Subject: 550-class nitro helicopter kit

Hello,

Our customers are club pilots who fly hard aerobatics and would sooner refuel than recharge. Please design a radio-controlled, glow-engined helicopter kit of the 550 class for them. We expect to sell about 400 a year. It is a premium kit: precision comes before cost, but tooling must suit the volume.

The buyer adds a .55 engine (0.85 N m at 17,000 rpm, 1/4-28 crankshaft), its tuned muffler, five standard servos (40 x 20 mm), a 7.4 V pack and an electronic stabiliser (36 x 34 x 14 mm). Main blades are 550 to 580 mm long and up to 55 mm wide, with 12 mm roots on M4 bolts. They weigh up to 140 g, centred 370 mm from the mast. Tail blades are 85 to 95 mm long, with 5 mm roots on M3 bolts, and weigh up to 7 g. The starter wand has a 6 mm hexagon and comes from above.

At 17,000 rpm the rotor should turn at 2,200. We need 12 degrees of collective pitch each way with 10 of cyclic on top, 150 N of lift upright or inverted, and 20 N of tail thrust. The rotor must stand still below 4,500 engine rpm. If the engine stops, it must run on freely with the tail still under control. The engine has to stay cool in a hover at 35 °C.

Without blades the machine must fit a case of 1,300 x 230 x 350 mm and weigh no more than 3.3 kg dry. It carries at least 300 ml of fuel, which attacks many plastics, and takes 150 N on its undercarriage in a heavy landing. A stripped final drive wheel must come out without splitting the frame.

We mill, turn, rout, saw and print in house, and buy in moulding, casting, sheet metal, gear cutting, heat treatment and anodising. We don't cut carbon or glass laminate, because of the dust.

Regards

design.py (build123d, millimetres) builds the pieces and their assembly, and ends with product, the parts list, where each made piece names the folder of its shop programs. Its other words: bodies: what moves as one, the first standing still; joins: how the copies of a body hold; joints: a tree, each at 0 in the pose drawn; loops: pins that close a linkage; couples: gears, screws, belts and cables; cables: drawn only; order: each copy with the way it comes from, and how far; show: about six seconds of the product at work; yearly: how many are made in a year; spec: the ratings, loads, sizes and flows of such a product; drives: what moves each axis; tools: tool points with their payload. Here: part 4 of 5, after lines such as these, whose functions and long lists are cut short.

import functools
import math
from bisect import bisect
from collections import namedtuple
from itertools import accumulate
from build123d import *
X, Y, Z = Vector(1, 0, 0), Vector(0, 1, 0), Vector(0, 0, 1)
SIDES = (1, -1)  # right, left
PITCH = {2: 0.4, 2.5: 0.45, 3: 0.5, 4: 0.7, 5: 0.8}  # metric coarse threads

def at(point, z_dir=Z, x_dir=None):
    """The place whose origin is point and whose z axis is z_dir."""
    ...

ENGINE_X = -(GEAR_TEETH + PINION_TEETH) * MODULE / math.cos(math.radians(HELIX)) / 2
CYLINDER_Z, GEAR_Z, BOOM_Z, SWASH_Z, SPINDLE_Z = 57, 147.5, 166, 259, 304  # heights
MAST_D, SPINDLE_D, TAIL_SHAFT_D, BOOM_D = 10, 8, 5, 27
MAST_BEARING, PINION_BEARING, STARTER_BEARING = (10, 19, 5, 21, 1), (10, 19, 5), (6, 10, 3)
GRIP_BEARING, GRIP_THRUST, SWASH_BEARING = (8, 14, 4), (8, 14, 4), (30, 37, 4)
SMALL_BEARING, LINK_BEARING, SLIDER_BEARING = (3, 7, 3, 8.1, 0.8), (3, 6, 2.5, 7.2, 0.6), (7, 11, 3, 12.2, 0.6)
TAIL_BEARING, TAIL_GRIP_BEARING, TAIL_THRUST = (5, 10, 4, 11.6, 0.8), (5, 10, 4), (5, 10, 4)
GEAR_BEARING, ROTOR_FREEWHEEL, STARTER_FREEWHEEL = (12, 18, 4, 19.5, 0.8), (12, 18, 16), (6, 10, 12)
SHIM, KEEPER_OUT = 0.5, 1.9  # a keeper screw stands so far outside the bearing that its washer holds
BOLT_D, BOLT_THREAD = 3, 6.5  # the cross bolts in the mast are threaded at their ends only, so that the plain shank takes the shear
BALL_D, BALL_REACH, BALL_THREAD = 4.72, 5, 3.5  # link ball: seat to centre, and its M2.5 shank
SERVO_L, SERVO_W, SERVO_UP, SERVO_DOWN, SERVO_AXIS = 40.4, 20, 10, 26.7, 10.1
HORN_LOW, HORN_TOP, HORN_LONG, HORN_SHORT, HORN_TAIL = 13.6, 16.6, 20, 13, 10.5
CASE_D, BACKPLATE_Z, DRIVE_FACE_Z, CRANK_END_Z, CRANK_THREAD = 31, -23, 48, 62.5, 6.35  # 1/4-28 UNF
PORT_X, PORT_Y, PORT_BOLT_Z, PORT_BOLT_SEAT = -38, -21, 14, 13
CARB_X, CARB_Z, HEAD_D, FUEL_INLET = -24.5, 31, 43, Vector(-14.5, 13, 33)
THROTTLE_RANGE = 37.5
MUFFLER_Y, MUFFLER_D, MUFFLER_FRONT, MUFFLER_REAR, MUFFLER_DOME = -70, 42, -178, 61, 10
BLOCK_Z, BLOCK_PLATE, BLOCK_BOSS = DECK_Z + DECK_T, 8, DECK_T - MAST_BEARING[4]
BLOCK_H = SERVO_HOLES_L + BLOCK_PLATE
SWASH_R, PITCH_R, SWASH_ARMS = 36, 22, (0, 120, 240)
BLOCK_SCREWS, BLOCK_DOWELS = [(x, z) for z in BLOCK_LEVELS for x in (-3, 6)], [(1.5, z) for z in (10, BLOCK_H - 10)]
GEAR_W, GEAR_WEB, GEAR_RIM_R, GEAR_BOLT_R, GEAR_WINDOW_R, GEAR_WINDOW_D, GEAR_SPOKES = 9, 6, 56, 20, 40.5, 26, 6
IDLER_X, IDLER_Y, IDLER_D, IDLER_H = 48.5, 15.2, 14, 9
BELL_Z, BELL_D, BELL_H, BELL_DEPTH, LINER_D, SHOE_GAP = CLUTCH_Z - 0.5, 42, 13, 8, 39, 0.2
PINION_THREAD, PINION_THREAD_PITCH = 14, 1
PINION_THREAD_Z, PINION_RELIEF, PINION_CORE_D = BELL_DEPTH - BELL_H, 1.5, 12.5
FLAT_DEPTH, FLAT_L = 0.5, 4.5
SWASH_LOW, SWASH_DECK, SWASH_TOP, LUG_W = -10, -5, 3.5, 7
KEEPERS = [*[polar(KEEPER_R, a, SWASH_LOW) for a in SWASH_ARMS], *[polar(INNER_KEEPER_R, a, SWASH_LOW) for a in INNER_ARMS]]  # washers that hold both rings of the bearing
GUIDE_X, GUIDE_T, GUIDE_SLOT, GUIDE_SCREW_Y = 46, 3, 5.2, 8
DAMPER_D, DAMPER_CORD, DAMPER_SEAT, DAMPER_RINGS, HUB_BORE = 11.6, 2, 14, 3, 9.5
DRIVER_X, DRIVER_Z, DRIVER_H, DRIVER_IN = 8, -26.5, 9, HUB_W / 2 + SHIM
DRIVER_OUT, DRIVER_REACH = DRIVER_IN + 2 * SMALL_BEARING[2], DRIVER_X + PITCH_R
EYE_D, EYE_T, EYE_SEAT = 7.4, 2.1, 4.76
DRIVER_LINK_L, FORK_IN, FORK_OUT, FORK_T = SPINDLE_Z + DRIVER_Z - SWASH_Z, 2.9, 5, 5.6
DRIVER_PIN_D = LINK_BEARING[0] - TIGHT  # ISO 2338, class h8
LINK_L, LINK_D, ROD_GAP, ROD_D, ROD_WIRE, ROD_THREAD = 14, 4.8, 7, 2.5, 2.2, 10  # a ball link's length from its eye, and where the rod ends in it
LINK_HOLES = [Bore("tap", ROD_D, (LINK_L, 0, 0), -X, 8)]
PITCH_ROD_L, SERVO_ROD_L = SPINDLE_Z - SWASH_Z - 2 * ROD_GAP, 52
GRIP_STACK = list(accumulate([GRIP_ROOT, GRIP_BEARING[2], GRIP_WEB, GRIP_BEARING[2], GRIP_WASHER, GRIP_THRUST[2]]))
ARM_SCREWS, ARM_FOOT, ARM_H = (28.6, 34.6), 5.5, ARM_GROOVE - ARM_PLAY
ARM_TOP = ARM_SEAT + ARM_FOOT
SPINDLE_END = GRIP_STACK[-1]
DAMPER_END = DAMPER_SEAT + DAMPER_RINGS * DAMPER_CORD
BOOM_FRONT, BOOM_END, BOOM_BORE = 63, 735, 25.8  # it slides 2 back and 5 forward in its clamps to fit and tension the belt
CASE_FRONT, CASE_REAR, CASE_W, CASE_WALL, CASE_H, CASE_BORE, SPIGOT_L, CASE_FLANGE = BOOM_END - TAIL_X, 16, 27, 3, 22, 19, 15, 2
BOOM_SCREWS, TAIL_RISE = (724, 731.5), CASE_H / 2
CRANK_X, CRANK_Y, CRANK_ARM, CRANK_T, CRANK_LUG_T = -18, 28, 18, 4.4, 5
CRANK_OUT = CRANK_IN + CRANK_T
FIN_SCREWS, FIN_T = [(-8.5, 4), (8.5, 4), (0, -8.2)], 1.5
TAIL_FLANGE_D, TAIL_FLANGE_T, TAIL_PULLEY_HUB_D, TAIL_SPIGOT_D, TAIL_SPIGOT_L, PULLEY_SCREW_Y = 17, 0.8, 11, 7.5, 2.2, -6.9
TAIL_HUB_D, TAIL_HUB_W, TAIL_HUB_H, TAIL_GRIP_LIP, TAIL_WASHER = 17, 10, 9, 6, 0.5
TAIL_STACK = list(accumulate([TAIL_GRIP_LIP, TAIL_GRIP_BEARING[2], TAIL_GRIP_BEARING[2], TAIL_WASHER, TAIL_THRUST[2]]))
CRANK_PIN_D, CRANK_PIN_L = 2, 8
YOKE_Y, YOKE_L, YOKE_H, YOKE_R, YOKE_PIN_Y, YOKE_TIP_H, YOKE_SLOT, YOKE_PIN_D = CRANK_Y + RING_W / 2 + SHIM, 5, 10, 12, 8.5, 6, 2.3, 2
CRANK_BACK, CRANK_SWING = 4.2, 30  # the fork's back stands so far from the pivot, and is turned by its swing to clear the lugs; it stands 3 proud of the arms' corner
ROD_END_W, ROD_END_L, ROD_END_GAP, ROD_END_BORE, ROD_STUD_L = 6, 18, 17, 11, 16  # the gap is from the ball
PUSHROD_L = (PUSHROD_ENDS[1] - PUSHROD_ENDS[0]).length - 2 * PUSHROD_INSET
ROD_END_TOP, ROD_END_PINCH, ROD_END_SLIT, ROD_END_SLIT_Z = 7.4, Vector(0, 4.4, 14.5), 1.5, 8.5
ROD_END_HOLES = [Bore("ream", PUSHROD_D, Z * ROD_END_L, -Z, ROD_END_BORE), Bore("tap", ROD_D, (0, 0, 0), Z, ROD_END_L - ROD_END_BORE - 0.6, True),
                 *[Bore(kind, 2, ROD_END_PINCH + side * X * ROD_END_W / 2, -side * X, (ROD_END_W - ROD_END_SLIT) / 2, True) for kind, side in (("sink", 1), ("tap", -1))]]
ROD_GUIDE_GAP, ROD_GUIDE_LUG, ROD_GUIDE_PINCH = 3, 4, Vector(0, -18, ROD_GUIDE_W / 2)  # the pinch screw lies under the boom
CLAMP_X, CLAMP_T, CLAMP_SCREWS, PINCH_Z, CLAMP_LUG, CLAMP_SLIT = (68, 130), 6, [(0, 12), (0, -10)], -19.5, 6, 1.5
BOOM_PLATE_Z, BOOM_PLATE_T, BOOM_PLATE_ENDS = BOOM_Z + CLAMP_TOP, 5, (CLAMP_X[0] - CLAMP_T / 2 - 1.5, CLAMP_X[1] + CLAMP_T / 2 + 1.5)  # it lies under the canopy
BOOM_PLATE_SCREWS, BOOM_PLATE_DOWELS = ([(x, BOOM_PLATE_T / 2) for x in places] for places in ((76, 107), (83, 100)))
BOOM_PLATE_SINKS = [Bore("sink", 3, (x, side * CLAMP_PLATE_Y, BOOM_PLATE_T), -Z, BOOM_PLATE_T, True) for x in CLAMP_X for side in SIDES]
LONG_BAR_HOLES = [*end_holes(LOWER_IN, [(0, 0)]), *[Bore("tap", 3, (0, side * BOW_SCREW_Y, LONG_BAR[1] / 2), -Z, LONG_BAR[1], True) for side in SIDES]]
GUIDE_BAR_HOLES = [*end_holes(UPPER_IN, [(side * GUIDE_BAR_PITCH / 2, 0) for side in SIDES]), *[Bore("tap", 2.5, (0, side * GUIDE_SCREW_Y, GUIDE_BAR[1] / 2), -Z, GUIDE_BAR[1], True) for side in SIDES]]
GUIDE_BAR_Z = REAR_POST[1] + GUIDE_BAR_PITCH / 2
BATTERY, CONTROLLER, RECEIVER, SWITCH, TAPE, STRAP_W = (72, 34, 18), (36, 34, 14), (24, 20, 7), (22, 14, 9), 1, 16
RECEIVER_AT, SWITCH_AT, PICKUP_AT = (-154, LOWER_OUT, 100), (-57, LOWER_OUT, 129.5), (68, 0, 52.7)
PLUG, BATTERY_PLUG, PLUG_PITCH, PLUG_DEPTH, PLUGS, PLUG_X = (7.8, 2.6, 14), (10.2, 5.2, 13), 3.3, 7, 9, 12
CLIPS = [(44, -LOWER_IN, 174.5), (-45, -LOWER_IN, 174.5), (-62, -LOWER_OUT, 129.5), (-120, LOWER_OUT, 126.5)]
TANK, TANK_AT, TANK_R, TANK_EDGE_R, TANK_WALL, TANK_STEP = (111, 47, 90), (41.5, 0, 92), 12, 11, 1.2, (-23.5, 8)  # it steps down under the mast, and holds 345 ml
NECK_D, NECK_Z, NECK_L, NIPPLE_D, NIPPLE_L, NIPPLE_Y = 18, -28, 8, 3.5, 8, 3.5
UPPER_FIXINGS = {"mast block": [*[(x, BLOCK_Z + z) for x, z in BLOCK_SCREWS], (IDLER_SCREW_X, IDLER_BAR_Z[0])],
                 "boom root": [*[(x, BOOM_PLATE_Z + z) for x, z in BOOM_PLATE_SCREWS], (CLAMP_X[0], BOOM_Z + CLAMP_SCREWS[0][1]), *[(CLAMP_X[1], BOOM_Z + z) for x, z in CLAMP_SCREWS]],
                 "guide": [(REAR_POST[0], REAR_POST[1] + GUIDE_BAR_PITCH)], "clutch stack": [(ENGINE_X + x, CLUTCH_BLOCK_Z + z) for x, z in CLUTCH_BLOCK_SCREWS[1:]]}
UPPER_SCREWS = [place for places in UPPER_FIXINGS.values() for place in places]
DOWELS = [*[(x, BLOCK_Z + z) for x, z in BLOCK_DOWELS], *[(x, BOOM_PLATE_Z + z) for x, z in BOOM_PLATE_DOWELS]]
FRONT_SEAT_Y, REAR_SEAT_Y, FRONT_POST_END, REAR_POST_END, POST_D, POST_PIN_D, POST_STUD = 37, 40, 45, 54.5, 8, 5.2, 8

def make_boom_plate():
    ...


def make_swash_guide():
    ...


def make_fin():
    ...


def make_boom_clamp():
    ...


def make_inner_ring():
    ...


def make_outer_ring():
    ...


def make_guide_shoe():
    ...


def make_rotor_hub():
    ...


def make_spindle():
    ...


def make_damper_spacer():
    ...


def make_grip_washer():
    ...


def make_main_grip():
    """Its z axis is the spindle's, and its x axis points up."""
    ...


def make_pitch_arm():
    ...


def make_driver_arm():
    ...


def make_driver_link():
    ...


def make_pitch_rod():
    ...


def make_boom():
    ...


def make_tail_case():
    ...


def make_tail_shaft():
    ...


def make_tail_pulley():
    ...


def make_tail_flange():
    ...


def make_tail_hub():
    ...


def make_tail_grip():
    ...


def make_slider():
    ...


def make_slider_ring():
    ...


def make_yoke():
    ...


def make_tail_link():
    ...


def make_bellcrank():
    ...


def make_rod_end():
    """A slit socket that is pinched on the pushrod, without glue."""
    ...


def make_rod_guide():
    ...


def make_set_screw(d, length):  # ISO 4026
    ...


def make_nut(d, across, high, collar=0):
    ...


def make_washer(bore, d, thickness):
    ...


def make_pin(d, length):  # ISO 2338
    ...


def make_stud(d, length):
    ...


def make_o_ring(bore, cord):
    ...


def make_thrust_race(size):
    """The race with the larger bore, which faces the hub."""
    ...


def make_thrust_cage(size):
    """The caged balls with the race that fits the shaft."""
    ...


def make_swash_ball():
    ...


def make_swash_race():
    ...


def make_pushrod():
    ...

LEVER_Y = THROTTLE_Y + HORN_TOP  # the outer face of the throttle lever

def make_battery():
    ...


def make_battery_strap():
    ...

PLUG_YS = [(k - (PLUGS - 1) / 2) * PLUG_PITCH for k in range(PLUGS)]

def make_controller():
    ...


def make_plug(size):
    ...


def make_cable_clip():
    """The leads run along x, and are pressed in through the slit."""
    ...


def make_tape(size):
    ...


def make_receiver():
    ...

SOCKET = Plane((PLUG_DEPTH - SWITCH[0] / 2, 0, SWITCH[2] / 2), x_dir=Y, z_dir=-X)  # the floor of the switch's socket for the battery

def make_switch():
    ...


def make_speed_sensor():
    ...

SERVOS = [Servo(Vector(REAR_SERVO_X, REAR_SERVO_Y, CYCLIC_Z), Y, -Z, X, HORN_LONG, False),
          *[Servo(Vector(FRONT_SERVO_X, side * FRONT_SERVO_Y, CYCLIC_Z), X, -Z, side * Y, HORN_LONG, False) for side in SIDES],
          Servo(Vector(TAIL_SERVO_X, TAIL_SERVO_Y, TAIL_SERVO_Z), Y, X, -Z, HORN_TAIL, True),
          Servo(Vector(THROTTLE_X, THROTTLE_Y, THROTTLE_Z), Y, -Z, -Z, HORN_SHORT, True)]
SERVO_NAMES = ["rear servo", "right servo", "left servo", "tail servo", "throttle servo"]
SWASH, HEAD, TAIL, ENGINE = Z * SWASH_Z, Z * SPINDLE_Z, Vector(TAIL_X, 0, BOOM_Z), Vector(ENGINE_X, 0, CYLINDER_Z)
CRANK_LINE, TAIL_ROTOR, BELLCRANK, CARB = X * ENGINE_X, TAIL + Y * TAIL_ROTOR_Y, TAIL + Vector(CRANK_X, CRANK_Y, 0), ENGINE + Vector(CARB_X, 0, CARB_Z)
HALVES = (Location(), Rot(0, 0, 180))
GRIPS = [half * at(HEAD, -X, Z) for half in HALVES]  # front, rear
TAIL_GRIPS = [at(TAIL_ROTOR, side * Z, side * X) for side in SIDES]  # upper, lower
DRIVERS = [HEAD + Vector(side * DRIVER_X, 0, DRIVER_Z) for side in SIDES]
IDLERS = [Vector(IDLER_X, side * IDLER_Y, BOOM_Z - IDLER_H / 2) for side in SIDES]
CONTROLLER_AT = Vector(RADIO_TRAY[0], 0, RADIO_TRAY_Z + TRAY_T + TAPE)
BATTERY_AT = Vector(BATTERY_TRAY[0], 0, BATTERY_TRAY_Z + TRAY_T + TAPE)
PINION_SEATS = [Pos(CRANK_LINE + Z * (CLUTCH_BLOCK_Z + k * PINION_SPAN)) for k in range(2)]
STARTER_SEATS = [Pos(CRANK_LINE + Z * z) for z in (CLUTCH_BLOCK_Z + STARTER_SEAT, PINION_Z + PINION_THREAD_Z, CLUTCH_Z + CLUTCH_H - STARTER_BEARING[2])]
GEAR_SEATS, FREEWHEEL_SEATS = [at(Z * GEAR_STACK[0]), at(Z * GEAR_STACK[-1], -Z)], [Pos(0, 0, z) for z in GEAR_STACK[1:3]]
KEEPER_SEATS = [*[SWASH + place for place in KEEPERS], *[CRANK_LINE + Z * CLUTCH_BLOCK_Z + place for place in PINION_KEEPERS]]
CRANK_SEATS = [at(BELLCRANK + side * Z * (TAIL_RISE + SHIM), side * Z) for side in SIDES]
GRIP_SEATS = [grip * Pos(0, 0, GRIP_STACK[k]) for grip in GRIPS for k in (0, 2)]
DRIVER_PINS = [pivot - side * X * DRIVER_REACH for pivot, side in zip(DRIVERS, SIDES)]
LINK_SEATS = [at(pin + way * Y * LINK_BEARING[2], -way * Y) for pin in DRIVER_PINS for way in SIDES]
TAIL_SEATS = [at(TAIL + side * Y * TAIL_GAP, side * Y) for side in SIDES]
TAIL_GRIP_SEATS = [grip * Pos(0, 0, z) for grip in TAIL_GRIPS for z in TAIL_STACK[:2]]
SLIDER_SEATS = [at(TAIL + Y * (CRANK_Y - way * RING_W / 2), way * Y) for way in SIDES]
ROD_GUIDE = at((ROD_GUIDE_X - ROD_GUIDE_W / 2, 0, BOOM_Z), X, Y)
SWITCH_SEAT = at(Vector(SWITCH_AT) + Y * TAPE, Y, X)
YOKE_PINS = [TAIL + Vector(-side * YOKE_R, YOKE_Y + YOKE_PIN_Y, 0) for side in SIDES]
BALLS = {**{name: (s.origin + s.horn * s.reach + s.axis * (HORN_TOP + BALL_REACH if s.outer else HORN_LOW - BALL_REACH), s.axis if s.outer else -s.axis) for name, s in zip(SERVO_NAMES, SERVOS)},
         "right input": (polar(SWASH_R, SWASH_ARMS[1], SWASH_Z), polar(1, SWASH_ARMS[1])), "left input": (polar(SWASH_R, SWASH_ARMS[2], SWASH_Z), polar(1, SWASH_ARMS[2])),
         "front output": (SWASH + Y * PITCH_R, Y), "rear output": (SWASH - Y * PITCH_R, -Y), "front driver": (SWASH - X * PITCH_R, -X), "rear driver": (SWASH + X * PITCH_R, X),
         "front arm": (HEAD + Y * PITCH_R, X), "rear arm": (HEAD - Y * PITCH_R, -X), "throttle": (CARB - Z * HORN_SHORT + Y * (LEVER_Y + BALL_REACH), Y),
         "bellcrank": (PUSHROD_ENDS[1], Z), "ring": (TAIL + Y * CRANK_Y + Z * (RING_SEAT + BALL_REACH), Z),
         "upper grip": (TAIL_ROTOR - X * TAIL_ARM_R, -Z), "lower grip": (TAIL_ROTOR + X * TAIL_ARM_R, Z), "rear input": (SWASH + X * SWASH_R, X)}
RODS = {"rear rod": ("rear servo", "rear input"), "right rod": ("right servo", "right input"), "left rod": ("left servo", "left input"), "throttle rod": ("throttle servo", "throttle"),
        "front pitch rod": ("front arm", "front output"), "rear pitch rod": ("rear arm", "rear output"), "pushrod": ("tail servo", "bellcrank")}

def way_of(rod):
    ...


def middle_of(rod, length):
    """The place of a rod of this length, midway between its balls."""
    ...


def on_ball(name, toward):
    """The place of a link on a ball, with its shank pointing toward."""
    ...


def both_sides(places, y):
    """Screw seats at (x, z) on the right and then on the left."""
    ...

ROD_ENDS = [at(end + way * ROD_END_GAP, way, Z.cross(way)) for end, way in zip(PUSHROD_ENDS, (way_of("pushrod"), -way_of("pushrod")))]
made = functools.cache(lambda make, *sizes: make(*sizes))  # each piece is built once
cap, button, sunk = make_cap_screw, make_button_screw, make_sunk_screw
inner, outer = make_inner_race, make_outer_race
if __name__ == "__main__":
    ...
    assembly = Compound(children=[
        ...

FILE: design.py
        *[middle_of(rod, PITCH_ROD_L) * made(make_pitch_rod) for rod in list(RODS)[4:6]],  # Pitch rod

        Pos(SWASH) * make_swash_ball(),  # Swash ball-1
        Pos(SWASH) * make_swash_race(),  # Swash race-1
        Pos(SWASH) * make_inner_ring(),  # Inner ring-1
        Pos(SWASH) * make_outer_ring(),  # Outer ring-1
        Pos(SWASH + Z * SWASH_LOW) * inner(SWASH_BEARING),  # Swash bearing inner-1
        Pos(SWASH + Z * SWASH_LOW) * outer(SWASH_BEARING),  # Swash bearing outer-1
        *[at(place, -Z) * made(make_washer, 2.2, 5, 0.3) for place in KEEPER_SEATS],  # Keeper washer
        *[at(place - Z * 0.3, -Z) * cap(2, 4) for place in KEEPER_SEATS],  # Keeper screw
        at(X * (GUIDE_X - GUIDE_T / 2), X, Y) * make_swash_guide(),  # Swash guide-1
        *[at((GUIDE_X - GUIDE_T / 2, side * GUIDE_SCREW_Y, GUIDE_BAR_Z), -X) * button(2.5, 8) for side in SIDES],  # Guide screw
        at(SWASH + X * GUIDE_X, X) * make_guide_shoe(),  # Guide shoe-1
        Pos(HEAD) * make_rotor_hub(),  # Rotor hub-1
        GRIPS[0] * make_spindle(),  # Spindle-1
        *[grip * Pos(0, 0, DAMPER_SEAT + (k + 0.5) * DAMPER_CORD) * made(make_o_ring, SPINDLE_D, DAMPER_CORD) for grip in GRIPS for k in range(DAMPER_RINGS)],  # Damper
        *[grip * Pos(0, 0, DAMPER_END) * made(make_damper_spacer) for grip in GRIPS],  # Damper spacer
        *[grip * made(make_main_grip) for grip in GRIPS],  # Main grip
        *[place * inner(GRIP_BEARING) for place in GRIP_SEATS],  # Grip bearing inner
        *[place * outer(GRIP_BEARING) for place in GRIP_SEATS],  # Grip bearing outer
        *[grip * Pos(0, 0, GRIP_STACK[3]) * made(make_grip_washer) for grip in GRIPS],  # Grip washer
        *[grip * Pos(0, 0, GRIP_STACK[4]) * made(make_thrust_race, GRIP_THRUST) for grip in GRIPS],  # Grip thrust race
        *[grip * Pos(0, 0, GRIP_STACK[4]) * made(make_thrust_cage, GRIP_THRUST) for grip in GRIPS],  # Grip thrust cage
        *[grip * Pos(0, 0, SPINDLE_END) * made(make_washer, 5.3, 12, 1) for grip in GRIPS],  # Spindle washer
        *[grip * Pos(0, 0, SPINDLE_END + 1) * button(5, 10) for grip in GRIPS],  # Spindle screw
        *[half * Pos(HEAD) * made(make_pitch_arm) for half in HALVES],  # Pitch arm
        *[grip * at((0, ARM_TOP, r), Y) * cap(2.5, 10) for grip in GRIPS for r in ARM_SCREWS],  # Arm screw
        *[half * Pos(DRIVERS[0]) * made(make_driver_arm) for half in HALVES],  # Driver arm
        *[half * at(DRIVERS[0] + Y * DRIVER_OUT, Y) * button(3, 25) for half in HALVES],  # Driver screw
        *[place * inner(LINK_BEARING) for place in LINK_SEATS],  # Link bearing inner
        *[place * outer(LINK_BEARING) for place in LINK_SEATS],  # Link bearing outer
        *[Pos(pin) * made(make_driver_link) for pin in DRIVER_PINS],  # Driver link
        *[at(pin - Y * FORK_OUT, Y) * made(make_pin, DRIVER_PIN_D, 2 * FORK_OUT) for pin in DRIVER_PINS],  # Driver pin

        *[Pos(x, 0, BOOM_Z) * made(make_boom_clamp) for x in CLAMP_X],  # Boom clamp
        Pos(0, 0, BOOM_PLATE_Z) * make_boom_plate(),  # Boom plate-1
        *[Pos(0, 0, BOOM_PLATE_Z) * Pos(hole.at) * sunk(3, 10) for hole in BOOM_PLATE_SINKS],  # Boom plate screw
        *[at((x, CLAMP_LUG, BOOM_Z + PINCH_Z), Y) * cap(3, 12) for x in CLAMP_X],  # Pinch screw
        Pos(BOOM_FRONT, 0, BOOM_Z) * make_boom(),  # Boom-1
        *[place * button(2.5, 4) for place in both_sides([(x, BOOM_Z) for x in BOOM_SCREWS], BOOM_D / 2)],  # Boom screw
        ROD_GUIDE * make_rod_guide(),  # Rod guide-1
        ROD_GUIDE * at(ROD_GUIDE_PINCH + X * ROD_GUIDE_LUG, X) * cap(2, 12),  # Rod guide screw-1
        ROD_GUIDE * at(ROD_GUIDE_PINCH - X * ROD_GUIDE_LUG, -X, Z) * make_nut(2, 4, 1.6, 0.6),  # Rod guide nut-1
        middle_of("pushrod", PUSHROD_L) * make_pushrod(),  # Pushrod-1
        *[place * made(make_rod_end) for place in ROD_ENDS],  # Rod end
        *[place * at(ROD_END_PINCH + X * ROD_END_W / 2, X) * sunk(2, 6) for place in ROD_ENDS],  # Rod end screw
        *[place * Pos(0, 0, ROD_GAP + ROD_STUD_L - ROD_END_GAP) * made(make_stud, ROD_D, ROD_STUD_L) for place in ROD_ENDS],  # Rod stud
        Pos(TAIL) * make_tail_case(),  # Tail case-1
        at(TAIL - Y * CASE_W / 2, -Y, X) * make_fin(),  # Fin-1
        *[at(TAIL + Vector(x, -CASE_W / 2 - FIN_T, z), -Y) * cap(2.5, 5) for x, z in FIN_SCREWS],  # Fin screw
        *[place * inner(TAIL_BEARING) for place in TAIL_SEATS],  # Tail bearing inner

        *[place * outer(TAIL_BEARING) for place in TAIL_SEATS],  # Tail bearing outer
        at(TAIL, Y, X) * make_tail_shaft(),  # Tail shaft-1
        at(TAIL, Y, Z) * make_tail_pulley(),  # Tail pulley-1
        at(TAIL, Y, Z) * make_tail_flange(),  # Tail flange-1
        *[at(centre + way * (TAIL_SHAFT_D / 2 - FLAT_DEPTH + 3), way) * made(make_set_screw, 3, 3) for centre, way in ((TAIL + Y * PULLEY_SCREW_Y, Z), (TAIL_ROTOR, X))],  # Tail set screw
        TAIL_GRIPS[0] * make_tail_hub(),  # Tail hub-1
        *[grip * made(make_tail_grip) for grip in TAIL_GRIPS],  # Tail grip
        *[place * inner(TAIL_GRIP_BEARING) for place in TAIL_GRIP_SEATS],  # Tail grip bearing inner
        *[place * outer(TAIL_GRIP_BEARING) for place in TAIL_GRIP_SEATS],  # Tail grip bearing outer
        *[grip * Pos(0, 0, TAIL_STACK[2]) * made(make_washer, 8, 9.9, TAIL_WASHER) for grip in TAIL_GRIPS],  # Tail grip shim
        *[grip * Pos(0, 0, TAIL_STACK[3]) * made(make_thrust_race, TAIL_THRUST) for grip in TAIL_GRIPS],  # Tail thrust race
        *[grip * Pos(0, 0, TAIL_STACK[3]) * made(make_thrust_cage, TAIL_THRUST) for grip in TAIL_GRIPS],  # Tail thrust cage
        *[grip * Pos(0, 0, TAIL_STACK[4]) * made(make_washer, 3.2, 7, 0.5) for grip in TAIL_GRIPS],  # Tail grip washer
        *[grip * Pos(0, 0, TAIL_STACK[4] + 0.5) * button(3, 6) for grip in TAIL_GRIPS],  # Tail grip screw
        at(TAIL, Y, X) * make_slider(),  # Slider-1
        at(TAIL + Y * CRANK_Y, Y, Z) * make_slider_ring(),  # Slider ring-1
        *[place * inner(SLIDER_BEARING) for place in SLIDER_SEATS],  # Slider bearing inner
        *[place * outer(SLIDER_BEARING) for place in SLIDER_SEATS],  # Slider bearing outer
        at(TAIL + Y * YOKE_Y, -Y) * make_washer(7.05, 9, SHIM),  # Slider shim-1
        Pos(TAIL + Y * YOKE_Y) * make_yoke(),  # Yoke-1
        *[Pos(pin - Z * YOKE_TIP_H / 2) * made(make_pin, YOKE_PIN_D, YOKE_TIP_H) for pin in YOKE_PINS],  # Yoke pin
        *[on_ball(name, pin - BALLS[name][0]) * Pos(0, 0, -EYE_T / 2) * made(make_tail_link) for name, pin in zip(("upper grip", "lower grip"), YOKE_PINS)],  # Tail link
        Pos(BELLCRANK) * make_bellcrank(),  # Bellcrank-1
        *[place * Pos(0, 0, SMALL_BEARING[2]) * button(3, 8) for place in CRANK_SEATS],  # Bellcrank screw
        Pos(BELLCRANK + Vector(-CRANK_X, 0, -CRANK_OUT)) * make_pin(CRANK_PIN_D, CRANK_PIN_L),  # Bellcrank pin-1

        Pos(BATTERY_AT - Z * TAPE) * make_tape(BATTERY),  # Battery pad-1
        Pos(BATTERY_AT) * make_battery(),  # Battery-1
        Pos(BATTERY_AT) * make_battery_strap(),  # Battery strap-1
        Pos(CONTROLLER_AT) * make_controller(),  # Controller-1
        Pos(CONTROLLER_AT - Z * TAPE) * make_tape(CONTROLLER),  # Controller tape-1
        *[Pos(CONTROLLER_AT + Vector(PLUG_X, y, CONTROLLER[2] - PLUG_DEPTH)) * made(make_plug, PLUG) for y in PLUG_YS],  # Plug
        at(Vector(RECEIVER_AT) + Y * TAPE, Y, X) * make_receiver(),  # Receiver-1
        SWITCH_SEAT * make_switch(),  # Switch-1
        SWITCH_SEAT * SOCKET.location * make_plug(BATTERY_PLUG),  # Battery plug-1
        *[at(place, Y * math.copysign(1, place[1]), X) * made(make_cable_clip) for place in CLIPS],  # Cable clip
        *[at(place, Y, X) * made(make_tape, SWITCH) for place in (RECEIVER_AT, SWITCH_AT)],  # Small tape
        at(ENGINE + Z * BACKPLATE_Z, -Z, Y) * make_speed_sensor(),  # Speed sensor-1
    ])


# ================================================================ product
def c(name, *numbers):
    """The names of a piece's copies: c("Skid", 1, 2)."""
    return [f"{name}-{n}" for n in numbers or (1,)]


def upto(name, last, first=1):
    return c(name, *range(first, last + 1))


def ball(name):
    return "Guide ball-1" if name == "rear input" else f"Link ball-{list(BALLS).index(name) + 1}"


def rings(name, number=1):
    return [f"{name} inner-{number}", f"{name} outer-{number}"]


def thread(male, d, start, end, pitch=None):
    return {"male": male, "d": d, "pitch": pitch or PITCH[d], "from": list(Vector(start)), "to": list(Vector(end))}


def tapped(holes):
    return [thread(False, h.d, h.at, Vector(h.at) + h.along * h.depth) for h in holes if h.kind == "tap"]


def pieces(material, finish, *names):
    return {name: {"folder": name.lower().replace(" ", "_"), "material": material, "finish": finish} for name in names}


def unit(name, material, finish, grams, **more):
    return {"bought": name, "material": material, "finish": finish, "grams": grams, **more}


def screws(standard, *names):
    return {name: {"bought": standard, "finish": "blackened steel"} for name in names}


def bearing(name, number, size, grams):
    label = f"ball bearing {number}, {size[0]} x {size[1]} x {size[2]}"
    return {f"{name} inner": unit(label, "bearing steel", "steel", round(0.3 * grams, 2)), f"{name} outer": unit(label, "bearing steel", "steel", round(0.7 * grams, 2))}


def servo_pieces(kind, rating):
    label = f"digital servo, standard size, 7.4 V, {rating.peak} N m, {rating.seconds} s per 60 deg, {rating.amperes} A, with clamp horn"
    return {f"{kind} servo case": unit(label, "pa6, glass-filled", "black plastic", 60), f"{kind} servo output": unit(label, "steel", "steel", 2.5),
            f"{kind} servo horn": unit(label, "aluminium", BLACK, 2, threads=[thread(False, 2.5, (rating.horn, 0, HORN_LOW), (rating.horn, 0, HORN_TOP))])}


def put(copies, way, travel=30, **more):
    return {"put": [copies] if isinstance(copies, str) else copies, "from": list(way), "travel": travel, **more}


def first(*copies):
    return {"put": list(copies)}


def group(name, *steps_in_it):
    return {"group": name, "steps": list(steps_in_it)}


def joint(name, kind, on, point, axis, moves=None, **more):
    return {"name": name, "type": kind, "on": on, "moves": moves or name, "at": list(Vector(point)), "axis": list(axis), **more}


def line(d, finish, *corners):
    """A cable or hose along the frame through corners, which it rounds at a little over three diameters."""
    corners = [Vector(p) for p in corners]
    ways = [(b - a).normalized() for a, b in zip(corners, corners[1:])]
    through = [(corners[0], ways[0])]
    for corner, before, after in zip(corners[1:], ways, ways[1:]):
        reach = 3.2 * d * math.tan(math.radians(before.get_angle(after)) / 2)
        through += [(corner - before * reach, before), (corner + after * reach, after)]
    return {"d": d, "finish": finish, "through": [["frame", list(p), list(way)] for p, way in [*through, (corners[-1], ways[-1])]]}


def to_plug(number, rise, start, *corners):
    """A flat three-wire lead from start to a plug on the controller."""
    top = CONTROLLER_AT + Vector(PLUG_X, PLUG_YS[number - 1], CONTROLLER[2] - PLUG_DEPTH + PLUG[2])
    return line(1.3, "black rubber", start, *corners, (*tuple(corners[-1])[:2], top.Z + rise), top + Z * rise, top)


def servo_lead(number, plug, rise, *corners):
    servo = SERVOS[number - 1]
    start = servo.origin + servo.end * SERVO_AXIS + servo.axis * (2.5 - SERVO_DOWN)
    return to_plug(plug, rise, start, start + servo.end * 6.5, *corners)


ALLOY, BLACK, CARBON, HOSE = "aluminium 7075-T6", "#1c1c1e anodised aluminium", "#202022 plastic", "#f0f0ec silicone"
LAMINATE = "phenolic laminate"
Rating = namedtuple("Rating", "rated peak seconds amperes horn")  # N m, N m, for 60 degrees, at stall, its reach
SERVO_KINDS = {"Cyclic": Rating(0.7, 2, 0.07, 2.6, HORN_LONG), "Tail": Rating(0.5, 1.4, 0.04, 2.1, HORN_TAIL), "Throttle": Rating(0.25, 0.7, 0.1, 0.7, HORN_SHORT)}
SERVO_COPIES = [("Cyclic", 1), ("Cyclic", 2), ("Cyclic", 3), ("Tail", 1), ("Throttle", 1)]
SERVO_PARTS = [[f"{kind} servo {part}-{n}" for part in ("case", "output", "horn")] for kind, n in SERVO_COPIES]
GLOW_ENGINE = "two-stroke glow motor .55 (9 cc), 1.5 kW at 17000 rpm, with barrel carburettor"
SWASH_JOINT = "polymer spherical plain bearing EGLM-10, 10 E10 x 19 x 9, tilts 22 deg"
BALL_THREADS = [thread(True, 2.5, (0, 0, 0), (0, 0, -BALL_THREAD))]
PIECES = {
    **pieces(LAMINATE, CARBON, "Upper frame", "Lower frame", "Deck", "Battery tray", "Radio tray", "Swash guide", "Fin"),
    **pieces(LAMINATE, "#8a5a30 plastic", "Liner"),
    **pieces("aluminium 6061-T6", BLACK, "Long bar", "Short bar", "Guide bar", "Idler bar", "Servo mount", "Engine mount", "Boom clamp", "Boom plate", "Clutch block", "Mast collar", "Idler", "Front pulley"),
    **pieces("aluminium 6061-T6", "aluminium", "Tail pulley", "Tail flange"),
    **pieces(ALLOY, "aluminium", "Front post", "Rear post", "Rod end", "Distance ring"),
    **pieces("aluminium 6061-T6", "#3c3c3e anodised aluminium", "Skid"),
    **pieces(ALLOY, BLACK, "Bearing block", "Fan hub", "Bell", "Gear hub", "Inner ring", "Outer ring", "Rotor hub", "Main grip", "Pitch arm", "Driver arm", "Tail case", "Tail grip", "Slider ring", "Yoke", "Bellcrank"),
    **pieces(ALLOY, BLACK, "Boom"),
    **pieces("alloy steel 42CrMo4", "blackened steel", "Tail hub", "Starter coupling"),
    **pieces("alloy steel 42CrMo4", "steel", "Mast", "Spindle", "Tail shaft", "Clutch"),
    **pieces("case-hardening steel 16MnCr5", "steel", "Pinion", "Starter shaft"),
    **pieces("bearing steel 100Cr6", "steel", "Sleeve"),
    **pieces("stainless steel 304", "stainless steel", "Servo rod", "Pitch rod"),
    **pieces("brass C360", "brass", "Slider", "Nipple", "Damper spacer", "Grip washer"),
    **pieces("acetal (POM)", "black plastic", "Main gear", "Guide shoe"),
    **pieces("silicone", "black rubber", "Bung"),
    **pieces("PA6-GF30", "#4a4a4c plastic", "Landing bow"),
    **pieces("PA6-GF30", "black plastic", "Fan"),
    **pieces("PA12", "black plastic", "Right shroud", "Left shroud", "Right guard", "Left guard"),
    **pieces("PA6", "black plastic", "Driver link", "Tail link", "Rod guide"),
    **pieces("HDPE", "#eeeee6 plastic", "Tank"),
    **pieces("PP", "#fafa3c plastic", "Canopy"),
    **pieces("PA12", "#fafa3c plastic", "Canopy clip"),
    # Every screw and stud that goes into metal is set with medium threadlocker; the nuts lock themselves, and the rods grip in their nylon links.
    **screws("ISO4762 M3x8", "Upper frame screw", "Lower frame screw", "Engine mount screw", "Clutch screw"), **screws("ISO4762 M3x10", "Lap screw", "Bow screw", "Guard screw"),
    **screws("ISO4762 M3x12", "Pinch screw"), **screws("ISO4762 M3x25", "Lug screw"), **screws("ISO4762 M3x40", "Muffler screw"),
    **screws("ISO4762 M2.5x8", "Servo screw", "Servo mount screw"), **screws("ISO4762 M2.5x10", "Arm screw"), **screws("ISO4762 M2.5x5", "Fin screw"), **screws("ISO4762 M2x4", "Keeper screw"),
    **screws("ISO7380 M2.5x4", "Boom screw"), **screws("ISO7380 M2.5x6", "Fan screw"), **screws("ISO7380 M2.5x8", "Guide screw"), **screws("ISO7380 M3x6", "Tail grip screw"),
    **screws("ISO7380 M3x10", "Gear screw"), **screws("ISO7380 M3x8", "Bellcrank screw"), **screws("ISO7380 M3x25", "Driver screw"), **screws("ISO7380 M5x10", "Spindle screw"),
    **screws("ISO10642 M3x8", "Battery tray screw", "Deck screw"), **screws("ISO10642 M3x10", "Boom plate screw"), **screws("ISO10642 M2.5x8", "Radio tray screw"), **screws("TAPPING 2.9x9.5", "Shroud screw"), **screws("ISO10511 M3", "Mast nut", "Lug nut"),
    **screws("ISO4026 M3x3", "Coupling screw", "Tail set screw"), **screws("ISO4026 M3x4", "Collar screw", "Skid screw"), "Skid insert": {"bought": "INSERT M3x4"},
    **screws("ISO10642 M2x6", "Rod end screw"), **screws("ROD M2.5x16", "Rod stud"), **screws("ISO4762 M2x12", "Rod guide screw"), **screws("ISO10511 M2", "Rod guide nut"),
    "Keeper washer": {"bought": "ISO7089 M2"}, "Tail grip washer": {"bought": "ISO7089 M3"}, "Damper": {"bought": "ORING 8x2", "material": "rubber NBR, 90 Shore A"},
    "Idler pin": {"bought": "ISO2338 3x20"}, "Driver pin": unit("dowel pin 3 h8 x 10, ISO 2338", "steel", "steel", 0.55), "Yoke pin": {"bought": "ISO2338 2x6"}, "Dowel": {"bought": "ISO2338 2x6"}, "Bellcrank pin": {"bought": "ISO2338 2x8"},
    **{name: unit(f"shanked socket cap screw M3 x {length}, class 12.9, {BOLT_THREAD} mm of thread", "steel", "blackened steel", grams, threads=[thread(True, BOLT_D, Z * (BOLT_THREAD - length), -Z * length)])
       for name, length, grams in (("Mast bolt", 25, 1.8), ("Sleeve bolt", 20, 1.5))},
    "Servo eyelet": unit("flanged servo eyelet for a 4.5 hole, M2.5", "brass", "brass", 0.3),
    "Mast shim": unit("shim ring 10 x 16 x 0.5, steel, DIN 988", "steel", "steel", 0.48), "Small shim": unit("shim washer 3 x 5 x 0.5", "steel", "steel", 0.05),
    "Spindle washer": unit("washer 5 x 12 x 1", "steel", "steel", 0.7), "Tail grip shim": unit("shim washer 8 x 10 x 0.5", "steel", "steel", 0.1), "Slider shim": unit("shim washer 7 x 9 x 0.5", "steel", "steel", 0.1),
    **bearing("Mast bearing", "F6800ZZ", MAST_BEARING, 6.1), **bearing("Pinion bearing", "6800ZZ", PINION_BEARING, 5.4), **bearing("Starter bearing", "MR106ZZ", STARTER_BEARING, 0.8),
    **bearing("Grip bearing", "MR148ZZ", GRIP_BEARING, 2.2), **bearing("Swash bearing", "6706ZZ", SWASH_BEARING, 7.1), **bearing("Small bearing", "F683ZZ", SMALL_BEARING, 0.53),
    **bearing("Link bearing", "MF63ZZ", LINK_BEARING, 0.35), **bearing("Slider bearing", "MF117ZZ", SLIDER_BEARING, 0.85), **bearing("Tail bearing", "MF105ZZ", TAIL_BEARING, 1.4),
    **bearing("Tail grip bearing", "MR105ZZ", TAIL_GRIP_BEARING, 1.25), **bearing("Gear bearing", "F6701ZZ", GEAR_BEARING, 3.4),
    "Grip thrust race": unit("thrust ball bearing F8-14M, 8 x 14 x 4", "bearing steel", "steel", 0.9), "Grip thrust cage": unit("thrust ball bearing F8-14M, 8 x 14 x 4", "bearing steel", "brass", 1.5),
    "Tail thrust race": unit("thrust ball bearing F5-10M, 5 x 10 x 4", "bearing steel", "steel", 0.5), "Tail thrust cage": unit("thrust ball bearing F5-10M, 5 x 10 x 4", "bearing steel", "brass", 0.8),
    "Rotor freewheel cup": unit("one-way needle bearing HF1216, 12 x 18 x 16", "steel", "steel", 5), "Rotor freewheel rollers": unit("one-way needle bearing HF1216, 12 x 18 x 16", "bearing steel", "steel", 6),
    "Starter freewheel cup": unit("one-way needle bearing HF0612, 6 x 10 x 12", "steel", "steel", 1.7), "Starter freewheel rollers": unit("one-way needle bearing HF0612, 6 x 10 x 12", "bearing steel", "steel", 1.3),
    "Swash ball": unit(SWASH_JOINT, "bearing polymer", "#d8cca0 plastic", 1), "Swash race": unit(SWASH_JOINT, "PA6-GF30", "black plastic", 0.9),
    "Ball link": unit("nylon ball link for a 4.72 ball, M2.5", "PA6", "black plastic", 0.25, threads=tapped(LINK_HOLES)),
    "Pushrod": unit(f"pultruded carbon fibre tube 4 x 2, {PUSHROD_L:.0f} long", "carbon fibre", CARBON, 9),
    "Link ball": unit("link ball 4.72, M2.5", "stainless steel", "stainless steel", 0.7, threads=BALL_THREADS),
    "Guide ball": unit("link ball 4.72 with guide pin, M2.5", "stainless steel", "stainless steel", 1.5, threads=BALL_THREADS),
    "Tail belt": unit("timing belt round-tooth 3 mm, 6 wide, endless, 1638 long, 546 teeth", "rubber", "black rubber", 21, flexible=True),
    "Canopy grommet": unit("rubber grommet for an 8 mm hole, 8 x 5, 1 mm panel", "rubber", "black rubber", 0.48, flexible=True),
    "Tank grommet": unit("rubber grommet for a 12 mm hole, 12 x 8, 2 mm panel", "rubber", "black rubber", 1.2, flexible=True),
    "Skid plug": unit("tube plug for 6 x 1 tube", "PA6", "#3c3c3e plastic", 0.1),
    "Pickup": unit("weighted fuel pickup", "brass", "brass", 5), "Fuel filter": unit("in-line fuel filter", "aluminium", "aluminium", 3),
    "Engine": unit(GLOW_ENGINE, "cast aluminium", "aluminium", 350),
    "Crankshaft": unit(GLOW_ENGINE, "steel", "steel", 68, threads=[thread(True, CRANK_THREAD, Z * DRIVE_FACE_Z, Z * CRANK_END_Z, 25.4 / 28)]),
    "Throttle barrel": unit(GLOW_ENGINE, "steel", "blackened steel", 9, threads=[thread(False, 2.5, (HORN_SHORT, 0, LEVER_Y), (HORN_SHORT, 0, LEVER_Y - 2.4))]),
    "Crank nut": unit("crankshaft nut 1/4-28 UNF", "steel", "blackened steel", 2.2, threads=[thread(False, CRANK_THREAD, (0, 0, 0), (0, 0, 5), 25.4 / 28)]),
    "Muffler": unit("tuned muffler for a .55 helicopter engine", "aluminium", "chrome", 180,
                    threads=[thread(False, 3, (ENGINE_X + PORT_X, PORT_Y - MUFFLER_Y, z), (ENGINE_X + PORT_X, PORT_Y - MUFFLER_Y - 7, z)) for z in (PORT_BOLT_Z, -PORT_BOLT_Z)]),
    **{name: piece for kind, rating in SERVO_KINDS.items() for name, piece in servo_pieces(kind, rating).items()},
    "Battery": unit("lithium polymer battery 2S 7.4 V 2000 mAh, with 20 A protection board", "lithium cell", "#2a4a9a plastic", 100),
    "Battery strap": unit("hook-and-loop strap 16 wide", "fabric", "black fabric", 3, flexible=True),
    "Controller": unit("flybarless controller with three rate gyros, governor and failsafe, 7.4 V, 15 A servo bus", "ABS", "black plastic", 18),
    "Receiver": unit("radio receiver 2.4 GHz, serial, 7.4 V", "ABS", "black plastic", 5), "Switch": unit("electronic power switch 7.4 V 15 A", "ABS", "black plastic", 8),
    "Speed sensor": unit("Hall speed sensor for the engine's backplate, 3.3 V", "epoxy", "black plastic", 2), "Plug": unit("keyed three-pin servo plug 5 A", "PA6", "black plastic", 0.5),
    "Battery plug": unit("keyed two-pole battery plug XT30, 15 A", "PA6", "yellow plastic", 1), "Cable clip": unit("self-adhesive cable clip 10 x 10", "PA6", "black plastic", 0.3),
    "Battery pad": unit("self-adhesive foam pad 68 x 30 x 1", "foam", "grey foam", 0.8),
    "Controller tape": unit("double-sided foam tape 32 x 30 x 1", "foam", "grey foam", 0.4), "Small tape": unit("double-sided foam tape 18 x 10 x 1", "foam", "grey foam", 0.1),
}
for name in ("Canopy", "Ball link", "Driver link", "Tail link", "Rod guide"):  # the canopy is spread over its posts, the eyes snap over their balls, and the band is drawn shut
    PIECES[name]["flexible"] = True
for name, threads in {"Pinion": [thread(True, PINION_THREAD, Z * PINION_THREAD_Z, -Z * PINION_RELIEF, PINION_THREAD_PITCH)], "Bell": [thread(False, PINION_THREAD, Z * BELL_DEPTH, Z * BELL_H, PINION_THREAD_PITCH)],
                      "Long bar": tapped(LONG_BAR_HOLES), "Guide bar": tapped(GUIDE_BAR_HOLES), "Rod end": tapped(ROD_END_HOLES),
                      **{post: [thread(True, 3, -Z * POST_STUD, -Z)] for post in ("Front post", "Rear post")},
                      **{rod: [thread(True, ROD_D, Z * z, Z * (z + ROD_THREAD)) for z in (0, length - ROD_THREAD)] for rod, length in (("Servo rod", SERVO_ROD_L), ("Pitch rod", PITCH_ROD_L))}}.items():
    PIECES[name]["threads"] = threads

PAIR = (1, 2)
ENDS, TAIL_ENDS = ("front", "rear"), ("upper", "lower")
OUTER_KEEPERS, INNER_KEEPERS, BLOCK_KEEPERS = ([upto(name, last, before + 1) for name in ("Keeper washer", "Keeper screw")]
                                               for before, last in ((0, len(SWASH_ARMS)), (len(SWASH_ARMS), len(KEEPERS)), (len(KEEPERS), len(KEEPER_SEATS))))
BODIES = {
    "frame": ["Upper frame-1"],
    "crankshaft": ["Crankshaft-1", "Fan hub-1", "Crank nut-1", "Fan-1", *c("Fan screw", *PAIR), "Clutch-1", *c("Clutch screw", *PAIR), "Starter freewheel cup-1", "Starter bearing outer-3"],
    "clutch bell": ["Bell-1", "Liner-1", "Pinion-1", *c("Pinion bearing inner", *PAIR), "Distance ring-1", "Starter bearing outer-2"],
    "starter": ["Starter shaft-1", "Starter coupling-1", "Coupling screw-1", *upto("Starter bearing inner", 3), "Starter freewheel rollers-1"],
    "main gear": ["Gear hub-1", "Main gear-1", *upto("Gear screw", GEAR_SPOKES), *c("Rotor freewheel cup", *PAIR), *c("Rotor freewheel rollers", *PAIR), *c("Gear bearing outer", *PAIR)],
    "main rotor": ["Mast-1", "Mast collar-1", "Sleeve-1", "Sleeve bolt-1", *upto("Mast nut", 3), "Distance ring-2", "Mast shim-1", "Front pulley-1", "Rotor hub-1", "Spindle-1", *upto("Damper", 2 * DAMPER_RINGS),
                   *upto("Grip bearing inner", 4), *upto("Small bearing inner", 8, 5), *c("Small shim", 5, 6),
                   *[copy for name in ("Collar screw", "Mast bearing inner", "Gear bearing inner", "Mast bolt", "Damper spacer", "Grip thrust cage", "Spindle washer", "Spindle screw", "Driver screw") for copy in c(name, *PAIR)]],
    "swash ball": ["Swash ball-1"],
    "inner ring": ["Inner ring-1", "Swash race-1", "Swash bearing inner-1", *INNER_KEEPERS[0], *INNER_KEEPERS[1], *[ball(f"{end} {kind}") for end in ENDS for kind in ("output", "driver")]],
    "outer ring": ["Outer ring-1", "Swash bearing outer-1", *OUTER_KEEPERS[0], *OUTER_KEEPERS[1], *[ball(f"{side} input") for side in ("rear", "right", "left")]],
    "guide shoe": ["Guide shoe-1"],
    **{f"{end} grip": [f"Main grip-{k}", f"Pitch arm-{k}", f"Grip washer-{k}", f"Grip thrust race-{k}", ball(f"{end} arm"), *[copy for name in ("Grip bearing outer", "Arm screw") for copy in c(name, 2 * k - 1, 2 * k)]] for k, end in zip(PAIR, ENDS)},
    **{f"{end} driver arm": [f"Driver arm-{k}", *c("Small bearing outer", 2 * k + 3, 2 * k + 4), *c("Link bearing outer", 2 * k - 1, 2 * k)] for k, end in zip(PAIR, ENDS)},
    **{f"{end} driver link": [f"Driver link-{k}", f"Driver pin-{k}", *c("Link bearing inner", 2 * k - 1, 2 * k)] for k, end in zip(PAIR, ENDS)},
    **{name: [*parts[1:], ball(name)] for name, parts in zip(SERVO_NAMES, SERVO_PARTS)},
    **{rod: [*c("Ball link", 2 * k - 1, 2 * k), *middle] for k, (rod, middle) in enumerate(zip(RODS, [*[[n] for n in [*upto("Servo rod", 4), *c("Pitch rod", *PAIR)]],
                                                                                              ["Pushrod-1", *c("Rod end", *PAIR), *c("Rod end screw", *PAIR), *c("Rod stud", *PAIR)]]), 1)},
    "throttle": ["Throttle barrel-1", ball("throttle")],
    **{f"{side} idler": [f"Idler-{k}", *c("Small bearing outer", 2 * k - 1, 2 * k)] for k, side in zip(PAIR, ("right", "left"))},
    "tail rotor": ["Tail shaft-1", "Tail pulley-1", "Tail flange-1", "Tail hub-1", *upto("Tail grip bearing inner", 4),
                   *[copy for name in ("Tail bearing inner", "Tail set screw", "Tail thrust cage", "Tail grip washer", "Tail grip screw") for copy in c(name, *PAIR)]],
    "tail slider": ["Slider-1", "Slider shim-1", "Yoke-1", *c("Yoke pin", *PAIR), *c("Slider bearing inner", *PAIR)],
    "slider ring": ["Slider ring-1", ball("ring"), *c("Slider bearing outer", *PAIR)],
    "bellcrank": ["Bellcrank-1", "Bellcrank pin-1", ball("bellcrank"), *c("Small bearing outer", 9, 10)],
    **{f"{end} tail grip": [f"Tail grip-{k}", f"Tail grip shim-{k}", f"Tail thrust race-{k}", ball(f"{end} grip"), *c("Tail grip bearing outer", 2 * k - 1, 2 * k)] for k, end in zip(PAIR, TAIL_ENDS)},
    **{f"{end} tail link": [f"Tail link-{k}"] for k, end in zip(PAIR, TAIL_ENDS)},
}

# Bearings: the copies into which their outer rings, and onto which their inner rings are pressed; the other rings slide into place
SEATS = {"Mast bearing": 2 * [("Bearing block-1", None)], "Gear bearing": 2 * [("Gear hub-1", None)], "Pinion bearing": 2 * [(None, "Pinion-1")],
         "Starter bearing": [(seat, None) for seat in ("Clutch block-1", "Pinion-1", "Clutch-1")], "Swash bearing": [("Outer ring-1", None)],
         "Grip bearing": [(f"Main grip-{k}", None) for k in (1, 1, 2, 2)], "Link bearing": [(f"Driver arm-{k}", None) for k in (1, 1, 2, 2)],
         "Small bearing": [*[(f"Idler-{k}", None) for k in (1, 1, 2, 2)], *[(f"Driver arm-{k}", None) for k in (1, 1, 2, 2)], *2 * [("Bellcrank-1", None)]],
         "Tail bearing": 2 * [("Tail case-1", None)], "Tail grip bearing": [(f"Tail grip-{k}", None) for k in (1, 1, 2, 2)], "Slider bearing": 2 * [("Slider ring-1", None)]}
JOINS = [*[[ring, seat, "press"] for name, seats in SEATS.items() for k, pair in enumerate(seats, 1) for ring, seat in zip(rings(name, k)[::-1], pair) if seat],
         *[[a, b, "press"] for k in PAIR for a, b in ((f"Rotor freewheel cup-{k}", "Gear hub-1"), (f"Driver pin-{k}", f"Driver link-{k}"), (f"Yoke pin-{k}", "Yoke-1"), (f"Nipple-{k}", "Bung-1"),
                                                       (f"Idler pin-{k}", "Idler bar-1"), (f"Idler pin-{k}", "Idler bar-2"))],
         *[[f"Skid plug-{n}", f"Skid-{k}", "glue"] for k in PAIR for n in (2 * k - 1, 2 * k)], ["Liner-1", "Bell-1", "glue"],
         *[[f"Skid insert-{n}", f"Landing bow-{k}", "press"] for k in PAIR for n in (k, k + 2)],  # they are melted in
         *[[f"Dowel-{k}", seat, "press"] for k, seat in enumerate(2 * (len(BLOCK_DOWELS) * ["Bearing block-1"] + len(BOOM_PLATE_DOWELS) * ["Boom plate-1"]), 1)],
         ["Canopy clip-1", "Canopy-1", "snap"], ["Bellcrank pin-1", "Bellcrank-1", "press"], ["Rotor hub-1", "Mast-1", "clamp"],
         ["Starter freewheel cup-1", "Clutch-1", "press"], ["Swash race-1", "Inner ring-1", "press"], ["Tail flange-1", "Tail pulley-1", "press"], ["Yoke-1", "Slider-1", "press"], ["Bung-1", "Tank-1", "press"],
         *[[plug, "Controller-1", "press"] for plug in upto("Plug", PLUGS)], ["Battery plug-1", "Switch-1", "press"],  # plugs hold by their contacts, and are pulled by hand
         *[[clamp, "Boom-1", "clamp"] for clamp in [*c("Boom clamp", *PAIR), "Rod guide-1"]], *[[end, "Pushrod-1", "clamp"] for end in c("Rod end", *PAIR)],
         ["Speed sensor-1", "Engine-1", "glue"],
         # Pad, clips and tapes are self-adhesive, and peel off
         *[[f"Cable clip-{k}", frame, "glue"] for k, frame in enumerate(("Upper frame-2", "Upper frame-2", "Lower frame-2", "Lower frame-1"), 1)],
         ["Battery pad-1", "Battery tray-1", "glue"], ["Controller tape-1", "Radio tray-1", "glue"], ["Controller tape-1", "Controller-1", "glue"],
         *[[f"Small tape-{k}", other, "glue"] for k, stuck in zip(PAIR, ("Receiver-1", "Switch-1")) for other in (stuck, "Lower frame-1")],
         ["Battery strap-1", "Battery-1", "tie"], ["Battery strap-1", "Battery tray-1", "tie"]]  # it closes by hook and loop

CYCLIC = SERVO_NAMES[:3]
AT_REST = dict.fromkeys(["main rotor", *SERVO_NAMES], 0)
held = lambda name: {"after": {other: 0 for other in AT_REST if other != name}}
# 40 degrees of a cyclic servo give 14 of collective and 12 of cyclic pitch together; the controller keeps each of the two within its own limit.
SERVO_RANGES = (40, 40, 40, 56, THROTTLE_RANGE)
JOINTS = [
    joint("main rotor", "hinge", "frame", Z * (BLOCK_Z + BLOCK_H / 2), -Z, **held("main rotor")), joint("main gear", "hinge", "frame", FREEWHEEL_SEATS[1].position, -Z),
    joint("clutch bell", "hinge", "frame", PINION_SEATS[1].position, Z), joint("crankshaft", "hinge", "frame", ENGINE + Z * CARB_Z, Z),
    joint("starter", "hinge", "frame", STARTER_SEATS[0].position + Z, Z),  # free, as when the engine runs; its one-way bearing turns the crankshaft only while starting
    *[joint(name, "hinge", "frame", s.origin + s.axis * SERVO_UP, s.axis if s.outer else s.horn.cross(Z), range=[-swing, swing], **held(name)) for name, s, swing in zip(SERVO_NAMES, SERVOS, SERVO_RANGES)],
    joint("collective", "slide", "main rotor", SWASH, Z, "swash ball", range=[-6, 6]),
    joint("cyclic", "ball", "swash ball", SWASH, Z, "inner ring", range=[-14, 14]),
    joint("outer ring", "hinge", "inner ring", SWASH + Z * (SWASH_LOW + 2), Z), joint("guide shoe", "slide", "outer ring", SWASH + X * GUIDE_X, X, range=[-0.5, 2]),
    *[joint(f"{end} blade pitch", "hinge", "main rotor", HEAD - side * X * GRIP_STACK[2], side * X, f"{end} grip", range=[-27, 27]) for end, side in zip(ENDS, SIDES)],
    *[joint(f"{end} driver arm", "hinge", "main rotor", pivot + side * Y * (DRIVER_IN + SMALL_BEARING[2]), Y, range=[-22, 22]) for end, side, pivot in zip(ENDS, SIDES, DRIVERS)],
    *[joint(f"{end} driver link", "hinge", f"{end} driver arm", pin, Y, range=[-30, 30]) for end, pin in zip(ENDS, DRIVER_PINS)],
    *[joint(rod, "ball", ends[0].replace("arm", "grip"), BALLS[ends[0]][0], way_of(rod), range=[-60, 60]) for rod, ends in RODS.items()],  # so far about the ball's stem; across it an eye goes 30
    joint("throttle", "hinge", "frame", CARB, Y, range=[-THROTTLE_RANGE - 1, THROTTLE_RANGE + 1]),
    *[joint(f"{side} idler", "hinge", "frame", place + Z * IDLER_H / 2, Z) for side, place in zip(("right", "left"), IDLERS)],  # the belt's back turns them; they are left free
    joint("tail rotor", "hinge", "frame", TAIL, Y), joint("tail pitch", "slide", "tail rotor", TAIL + Y * CRANK_Y, Y, "tail slider", range=[-8.8, 8.8]),
    joint("slider ring", "hinge", "tail slider", TAIL + Y * CRANK_Y, Y), joint("bellcrank", "hinge", "frame", CRANK_SEATS[0].position + Z * SMALL_BEARING[2] / 2, Z, range=[-CRANK_SWING, CRANK_SWING]),
    *[joint(f"{end} tail blade pitch", "hinge", "tail rotor", TAIL_ROTOR + side * Z * TAIL_STACK[1], side * Z, f"{end} tail grip", range=[-38, 38]) for end, side in zip(TAIL_ENDS, SIDES)],
    *[joint(f"{end} tail link", "hinge", "tail slider", pin, Z, range=[-15, 15]) for end, pin in zip(TAIL_ENDS, YOKE_PINS)],
]
OWNER = {copy: body for body, copies in BODIES.items() for copy in copies}
ON_BALLS = [*[(rod, ends[1]) for rod, ends in RODS.items()], *[(f"{end} driver link", f"{end} driver") for end in ENDS], *[(f"{end} tail link", f"{end} grip") for end in TAIL_ENDS]]
LOOPS = [*[{"between": [link, OWNER[ball(name)]], "type": "ball", "at": list(BALLS[name][0]), "axis": list(BALLS[name][1])} for link, name in ON_BALLS],
         {"between": ["frame", "guide shoe"], "type": "slot", "at": list(SWASH + X * GUIDE_X), "axis": list(X), "along": list(Z)},
         {"between": ["bellcrank", "slider ring"], "type": "slot", "at": list(BALLS["ring"][0]), "axis": list(X), "along": list(Z)}]  # a ball that slides in a round hole


def sided(name, count, side):
    """The copies of a screw on the right (1) or on the left (-1)."""
    return upto(name, count) if side > 0 else upto(name, 2 * count, count + 1)


def fixing(name):
    """The step that screws this group to the left upper frame."""
    screws_on_left = dict(zip(UPPER_SCREWS, sided("Upper frame screw", len(UPPER_SCREWS), -1)))
    return put([screws_on_left[place] for place in UPPER_FIXINGS[name]], -Y)


def dowel_steps(*numbers):
    return [put([sided("Dowel", len(DOWELS), side)[n] for n in numbers], side * Y) for side in SIDES]


def ear_steps(k, way, aside=None):
    """aside: the way from which the eyelets come in under a horn."""
    eyelets, ear_screws = (upto(name, 4 * k, 4 * k - 3) for name in ("Servo eyelet", "Servo screw"))
    return [{"put": eyelets, "path": [list(way * 5), list(aside * 30)]} if aside else put(eyelets, way, 40), put(ear_screws, way, 40)]


def servo_steps(k):
    way = BALLS[SERVO_NAMES[k - 1]][1]
    return [first(*SERVO_PARTS[k - 1]), put(ball(SERVO_NAMES[k - 1]), way)]


def grip_steps(k, out):
    return [group(f"grip {k}", first(f"Main grip-{k}"), put(rings("Grip bearing", 2 * k - 1), -out), put(rings("Grip bearing", 2 * k), out, 60), put(f"Grip washer-{k}", out, 60),
                  put(f"Pitch arm-{k}", out.cross(Z)), put(c("Arm screw", 2 * k - 1, 2 * k), out.cross(Z)), put(ball(f"{ENDS[k - 1]} arm"), -out)),
            *[put(damper, out, 35) for damper in upto("Damper", DAMPER_RINGS * k, DAMPER_RINGS * (k - 1) + 1)], put(f"Damper spacer-{k}", out), put(f"@grip {k}", out, 50),
            put([f"Grip thrust race-{k}", f"Grip thrust cage-{k}"], out, 50), put(f"Spindle washer-{k}", out, 50), put(f"Spindle screw-{k}", out, 55)]


def driver_steps(k, out):
    return [group(f"driver {k}", first(f"Driver arm-{k}"), put(rings("Small bearing", 2 * k + 3), -out), put(rings("Small bearing", 2 * k + 4), out), put(rings("Link bearing", 2 * k - 1), Y), put(rings("Link bearing", 2 * k), -Y),
                  put(f"Driver link-{k}", -Z), put(f"Driver pin-{k}", -out)),
            put(f"Small shim-{k + 4}", out), put(f"@driver {k}", out, 40), put(f"Driver screw-{k}", out)]


def tail_grip_steps(k, out):
    return [group(f"tail grip {k}", first(f"Tail grip-{k}"), put(rings("Tail grip bearing", 2 * k - 1), out, 35), put(rings("Tail grip bearing", 2 * k), out), put(f"Tail grip shim-{k}", out)),
            put(f"@tail grip {k}", out), put([f"Tail thrust race-{k}", f"Tail thrust cage-{k}"], out), put(f"Tail grip washer-{k}", out), put(f"Tail grip screw-{k}", out)]


def rod_end_group(k, out):
    return group(f"rod end {k}", first(f"Rod end-{k}"), put(f"Rod stud-{k}", out), put(BODIES["pushrod"][k - 1], out))

def rod_group(rod):
    return group(rod, first(BODIES[rod][2]), put(BODIES[rod][0], -way_of(rod)), put(BODIES[rod][1], way_of(rod)))


ORDER = [
    *[rod_group(rod) for rod in list(RODS)[:6]],
    *[group(name, *servo_steps(k)) for k, name in enumerate(CYCLIC, 1)],
    *[group(f"idler {k}", first(f"Idler-{k}"), put(rings("Small bearing", 2 * k - 1), -Z), put(rings("Small bearing", 2 * k), Z)) for k in PAIR],
    group("idlers", first("Idler bar-2"), put(c("Idler pin", *PAIR), Z), put(c("Small shim", 1, 2), Z), put("@idler 1", Z), put("@idler 2", Z), put(c("Small shim", 3, 4), Z)),
    group("mast block", first("Bearing block-1"), put(rings("Mast bearing", 1), Z), put(rings("Mast bearing", 2), -Z), *dowel_steps(0, 1),
          *[step for k, (name, servo) in enumerate(zip(CYCLIC, SERVOS), 1) for step in (put("@" + name, -servo.axis, 45), *ear_steps(k, -servo.axis))],
          put("Deck-1", -Z), put(upto("Deck screw", 3), -Z), put("@idlers", -Z), put("Idler bar-1", Z, 10)),
    group("boom root", first("Boom plate-1"), *dowel_steps(2, 3), put(c("Boom clamp", *PAIR), -Z), put(upto("Boom plate screw", 4), Z)),
    *[group(name, *servo_steps(k), put(c("Servo mount", 2 * k - 7, 2 * k - 6), -Y), *ear_steps(k, Y, aside)) for k, name, aside in zip((4, 5), SERVO_NAMES[3:], (Z, X))],
    group("bell", first("Bell-1"), put("Liner-1", -Z)),
    group("pinion", first("Pinion-1"), put(rings("Starter bearing", 2), -Z), put(rings("Pinion bearing", 1), Z), put("Distance ring-1", Z), put(rings("Pinion bearing", 2), Z)),
    group("clutch stack", first("Clutch block-1"), put(rings("Starter bearing"), Z), put("Starter shaft-1", -Z, 60), put("@pinion", -Z, 60), *[put(copies, -Z) for copies in BLOCK_KEEPERS],
          put("@bell", -Z), put("Starter coupling-1", Z), put("Coupling screw-1", X)),
    group("main drive", first("Gear hub-1"), *[put([f"Rotor freewheel cup-{k}", f"Rotor freewheel rollers-{k}"], -side * Z) for k, side in zip(PAIR, SIDES)], *[put(rings("Gear bearing", k), -side * Z) for k, side in zip(PAIR, SIDES)],
          put("Main gear-1", Z), put(upto("Gear screw", GEAR_SPOKES), Z), put("Sleeve-1", -Z, 55)),
    group("front pulley", first("Front pulley-1"), put("Distance ring-2", Z), put("Mast shim-1", Z)),
    group("bung", first("Bung-1"), put(c("Nipple", *PAIR), -X)),
    group("tank", first("Tank-1"), {"put": ["Pickup-1"], "path": [[0, 0, TANK_AT[2] + NECK_Z - PICKUP_AT[2]], [-120, 0, 0]]}, put("@bung", -X)),
    *[group(f"lower frame {k}", first(f"Lower frame-{k}"), put(sided("Tank grommet", 2, side), side * Y)) for k, side in zip(PAIR, SIDES)],
    group("radio tray", first("Radio tray-1"), put(c("Short bar", *PAIR), -Z), put(upto("Radio tray screw", 4), Z)),
    group("battery tray", first("Battery tray-1"), put(c("Long bar", 3, 4), -Z), put(upto("Battery tray screw", 4), Z)),
    group("guide", first("Guide bar-1"), put("Swash guide-1", -X), put(c("Guide screw", *PAIR), -X)),

    group("tail case", first("Tail case-1"), *[{"put": rings("Tail bearing", k), "path": [[0, -side * 6, 0], [0, 0, 30]]} for k, side in zip(PAIR, SIDES)]),
    group("tail pulley", first("Tail pulley-1"), put("Tail flange-1", Y)),
    group("slider ring", first("Slider ring-1"), put(rings("Slider bearing", 1), -Y), put(rings("Slider bearing", 2), Y)),
    group("slider", first("Slider-1"), put("@slider ring", Y), put("Slider shim-1", Y), put("Yoke-1", Y)),
    group("bellcrank", first("Bellcrank-1"), *[{"put": rings("Small bearing", k), "path": [[0, 0, -side * 6], [0, -30, 0]]} for k, side in zip((9, 10), SIDES)], put("Bellcrank pin-1", -Z), put(ball("bellcrank"), Z)),
    group("tail rotor", first("Tail hub-1"), *tail_grip_steps(1, Z), *tail_grip_steps(2, -Z)),
    rod_end_group(1, -way_of("pushrod")), rod_end_group(2, way_of("pushrod")),
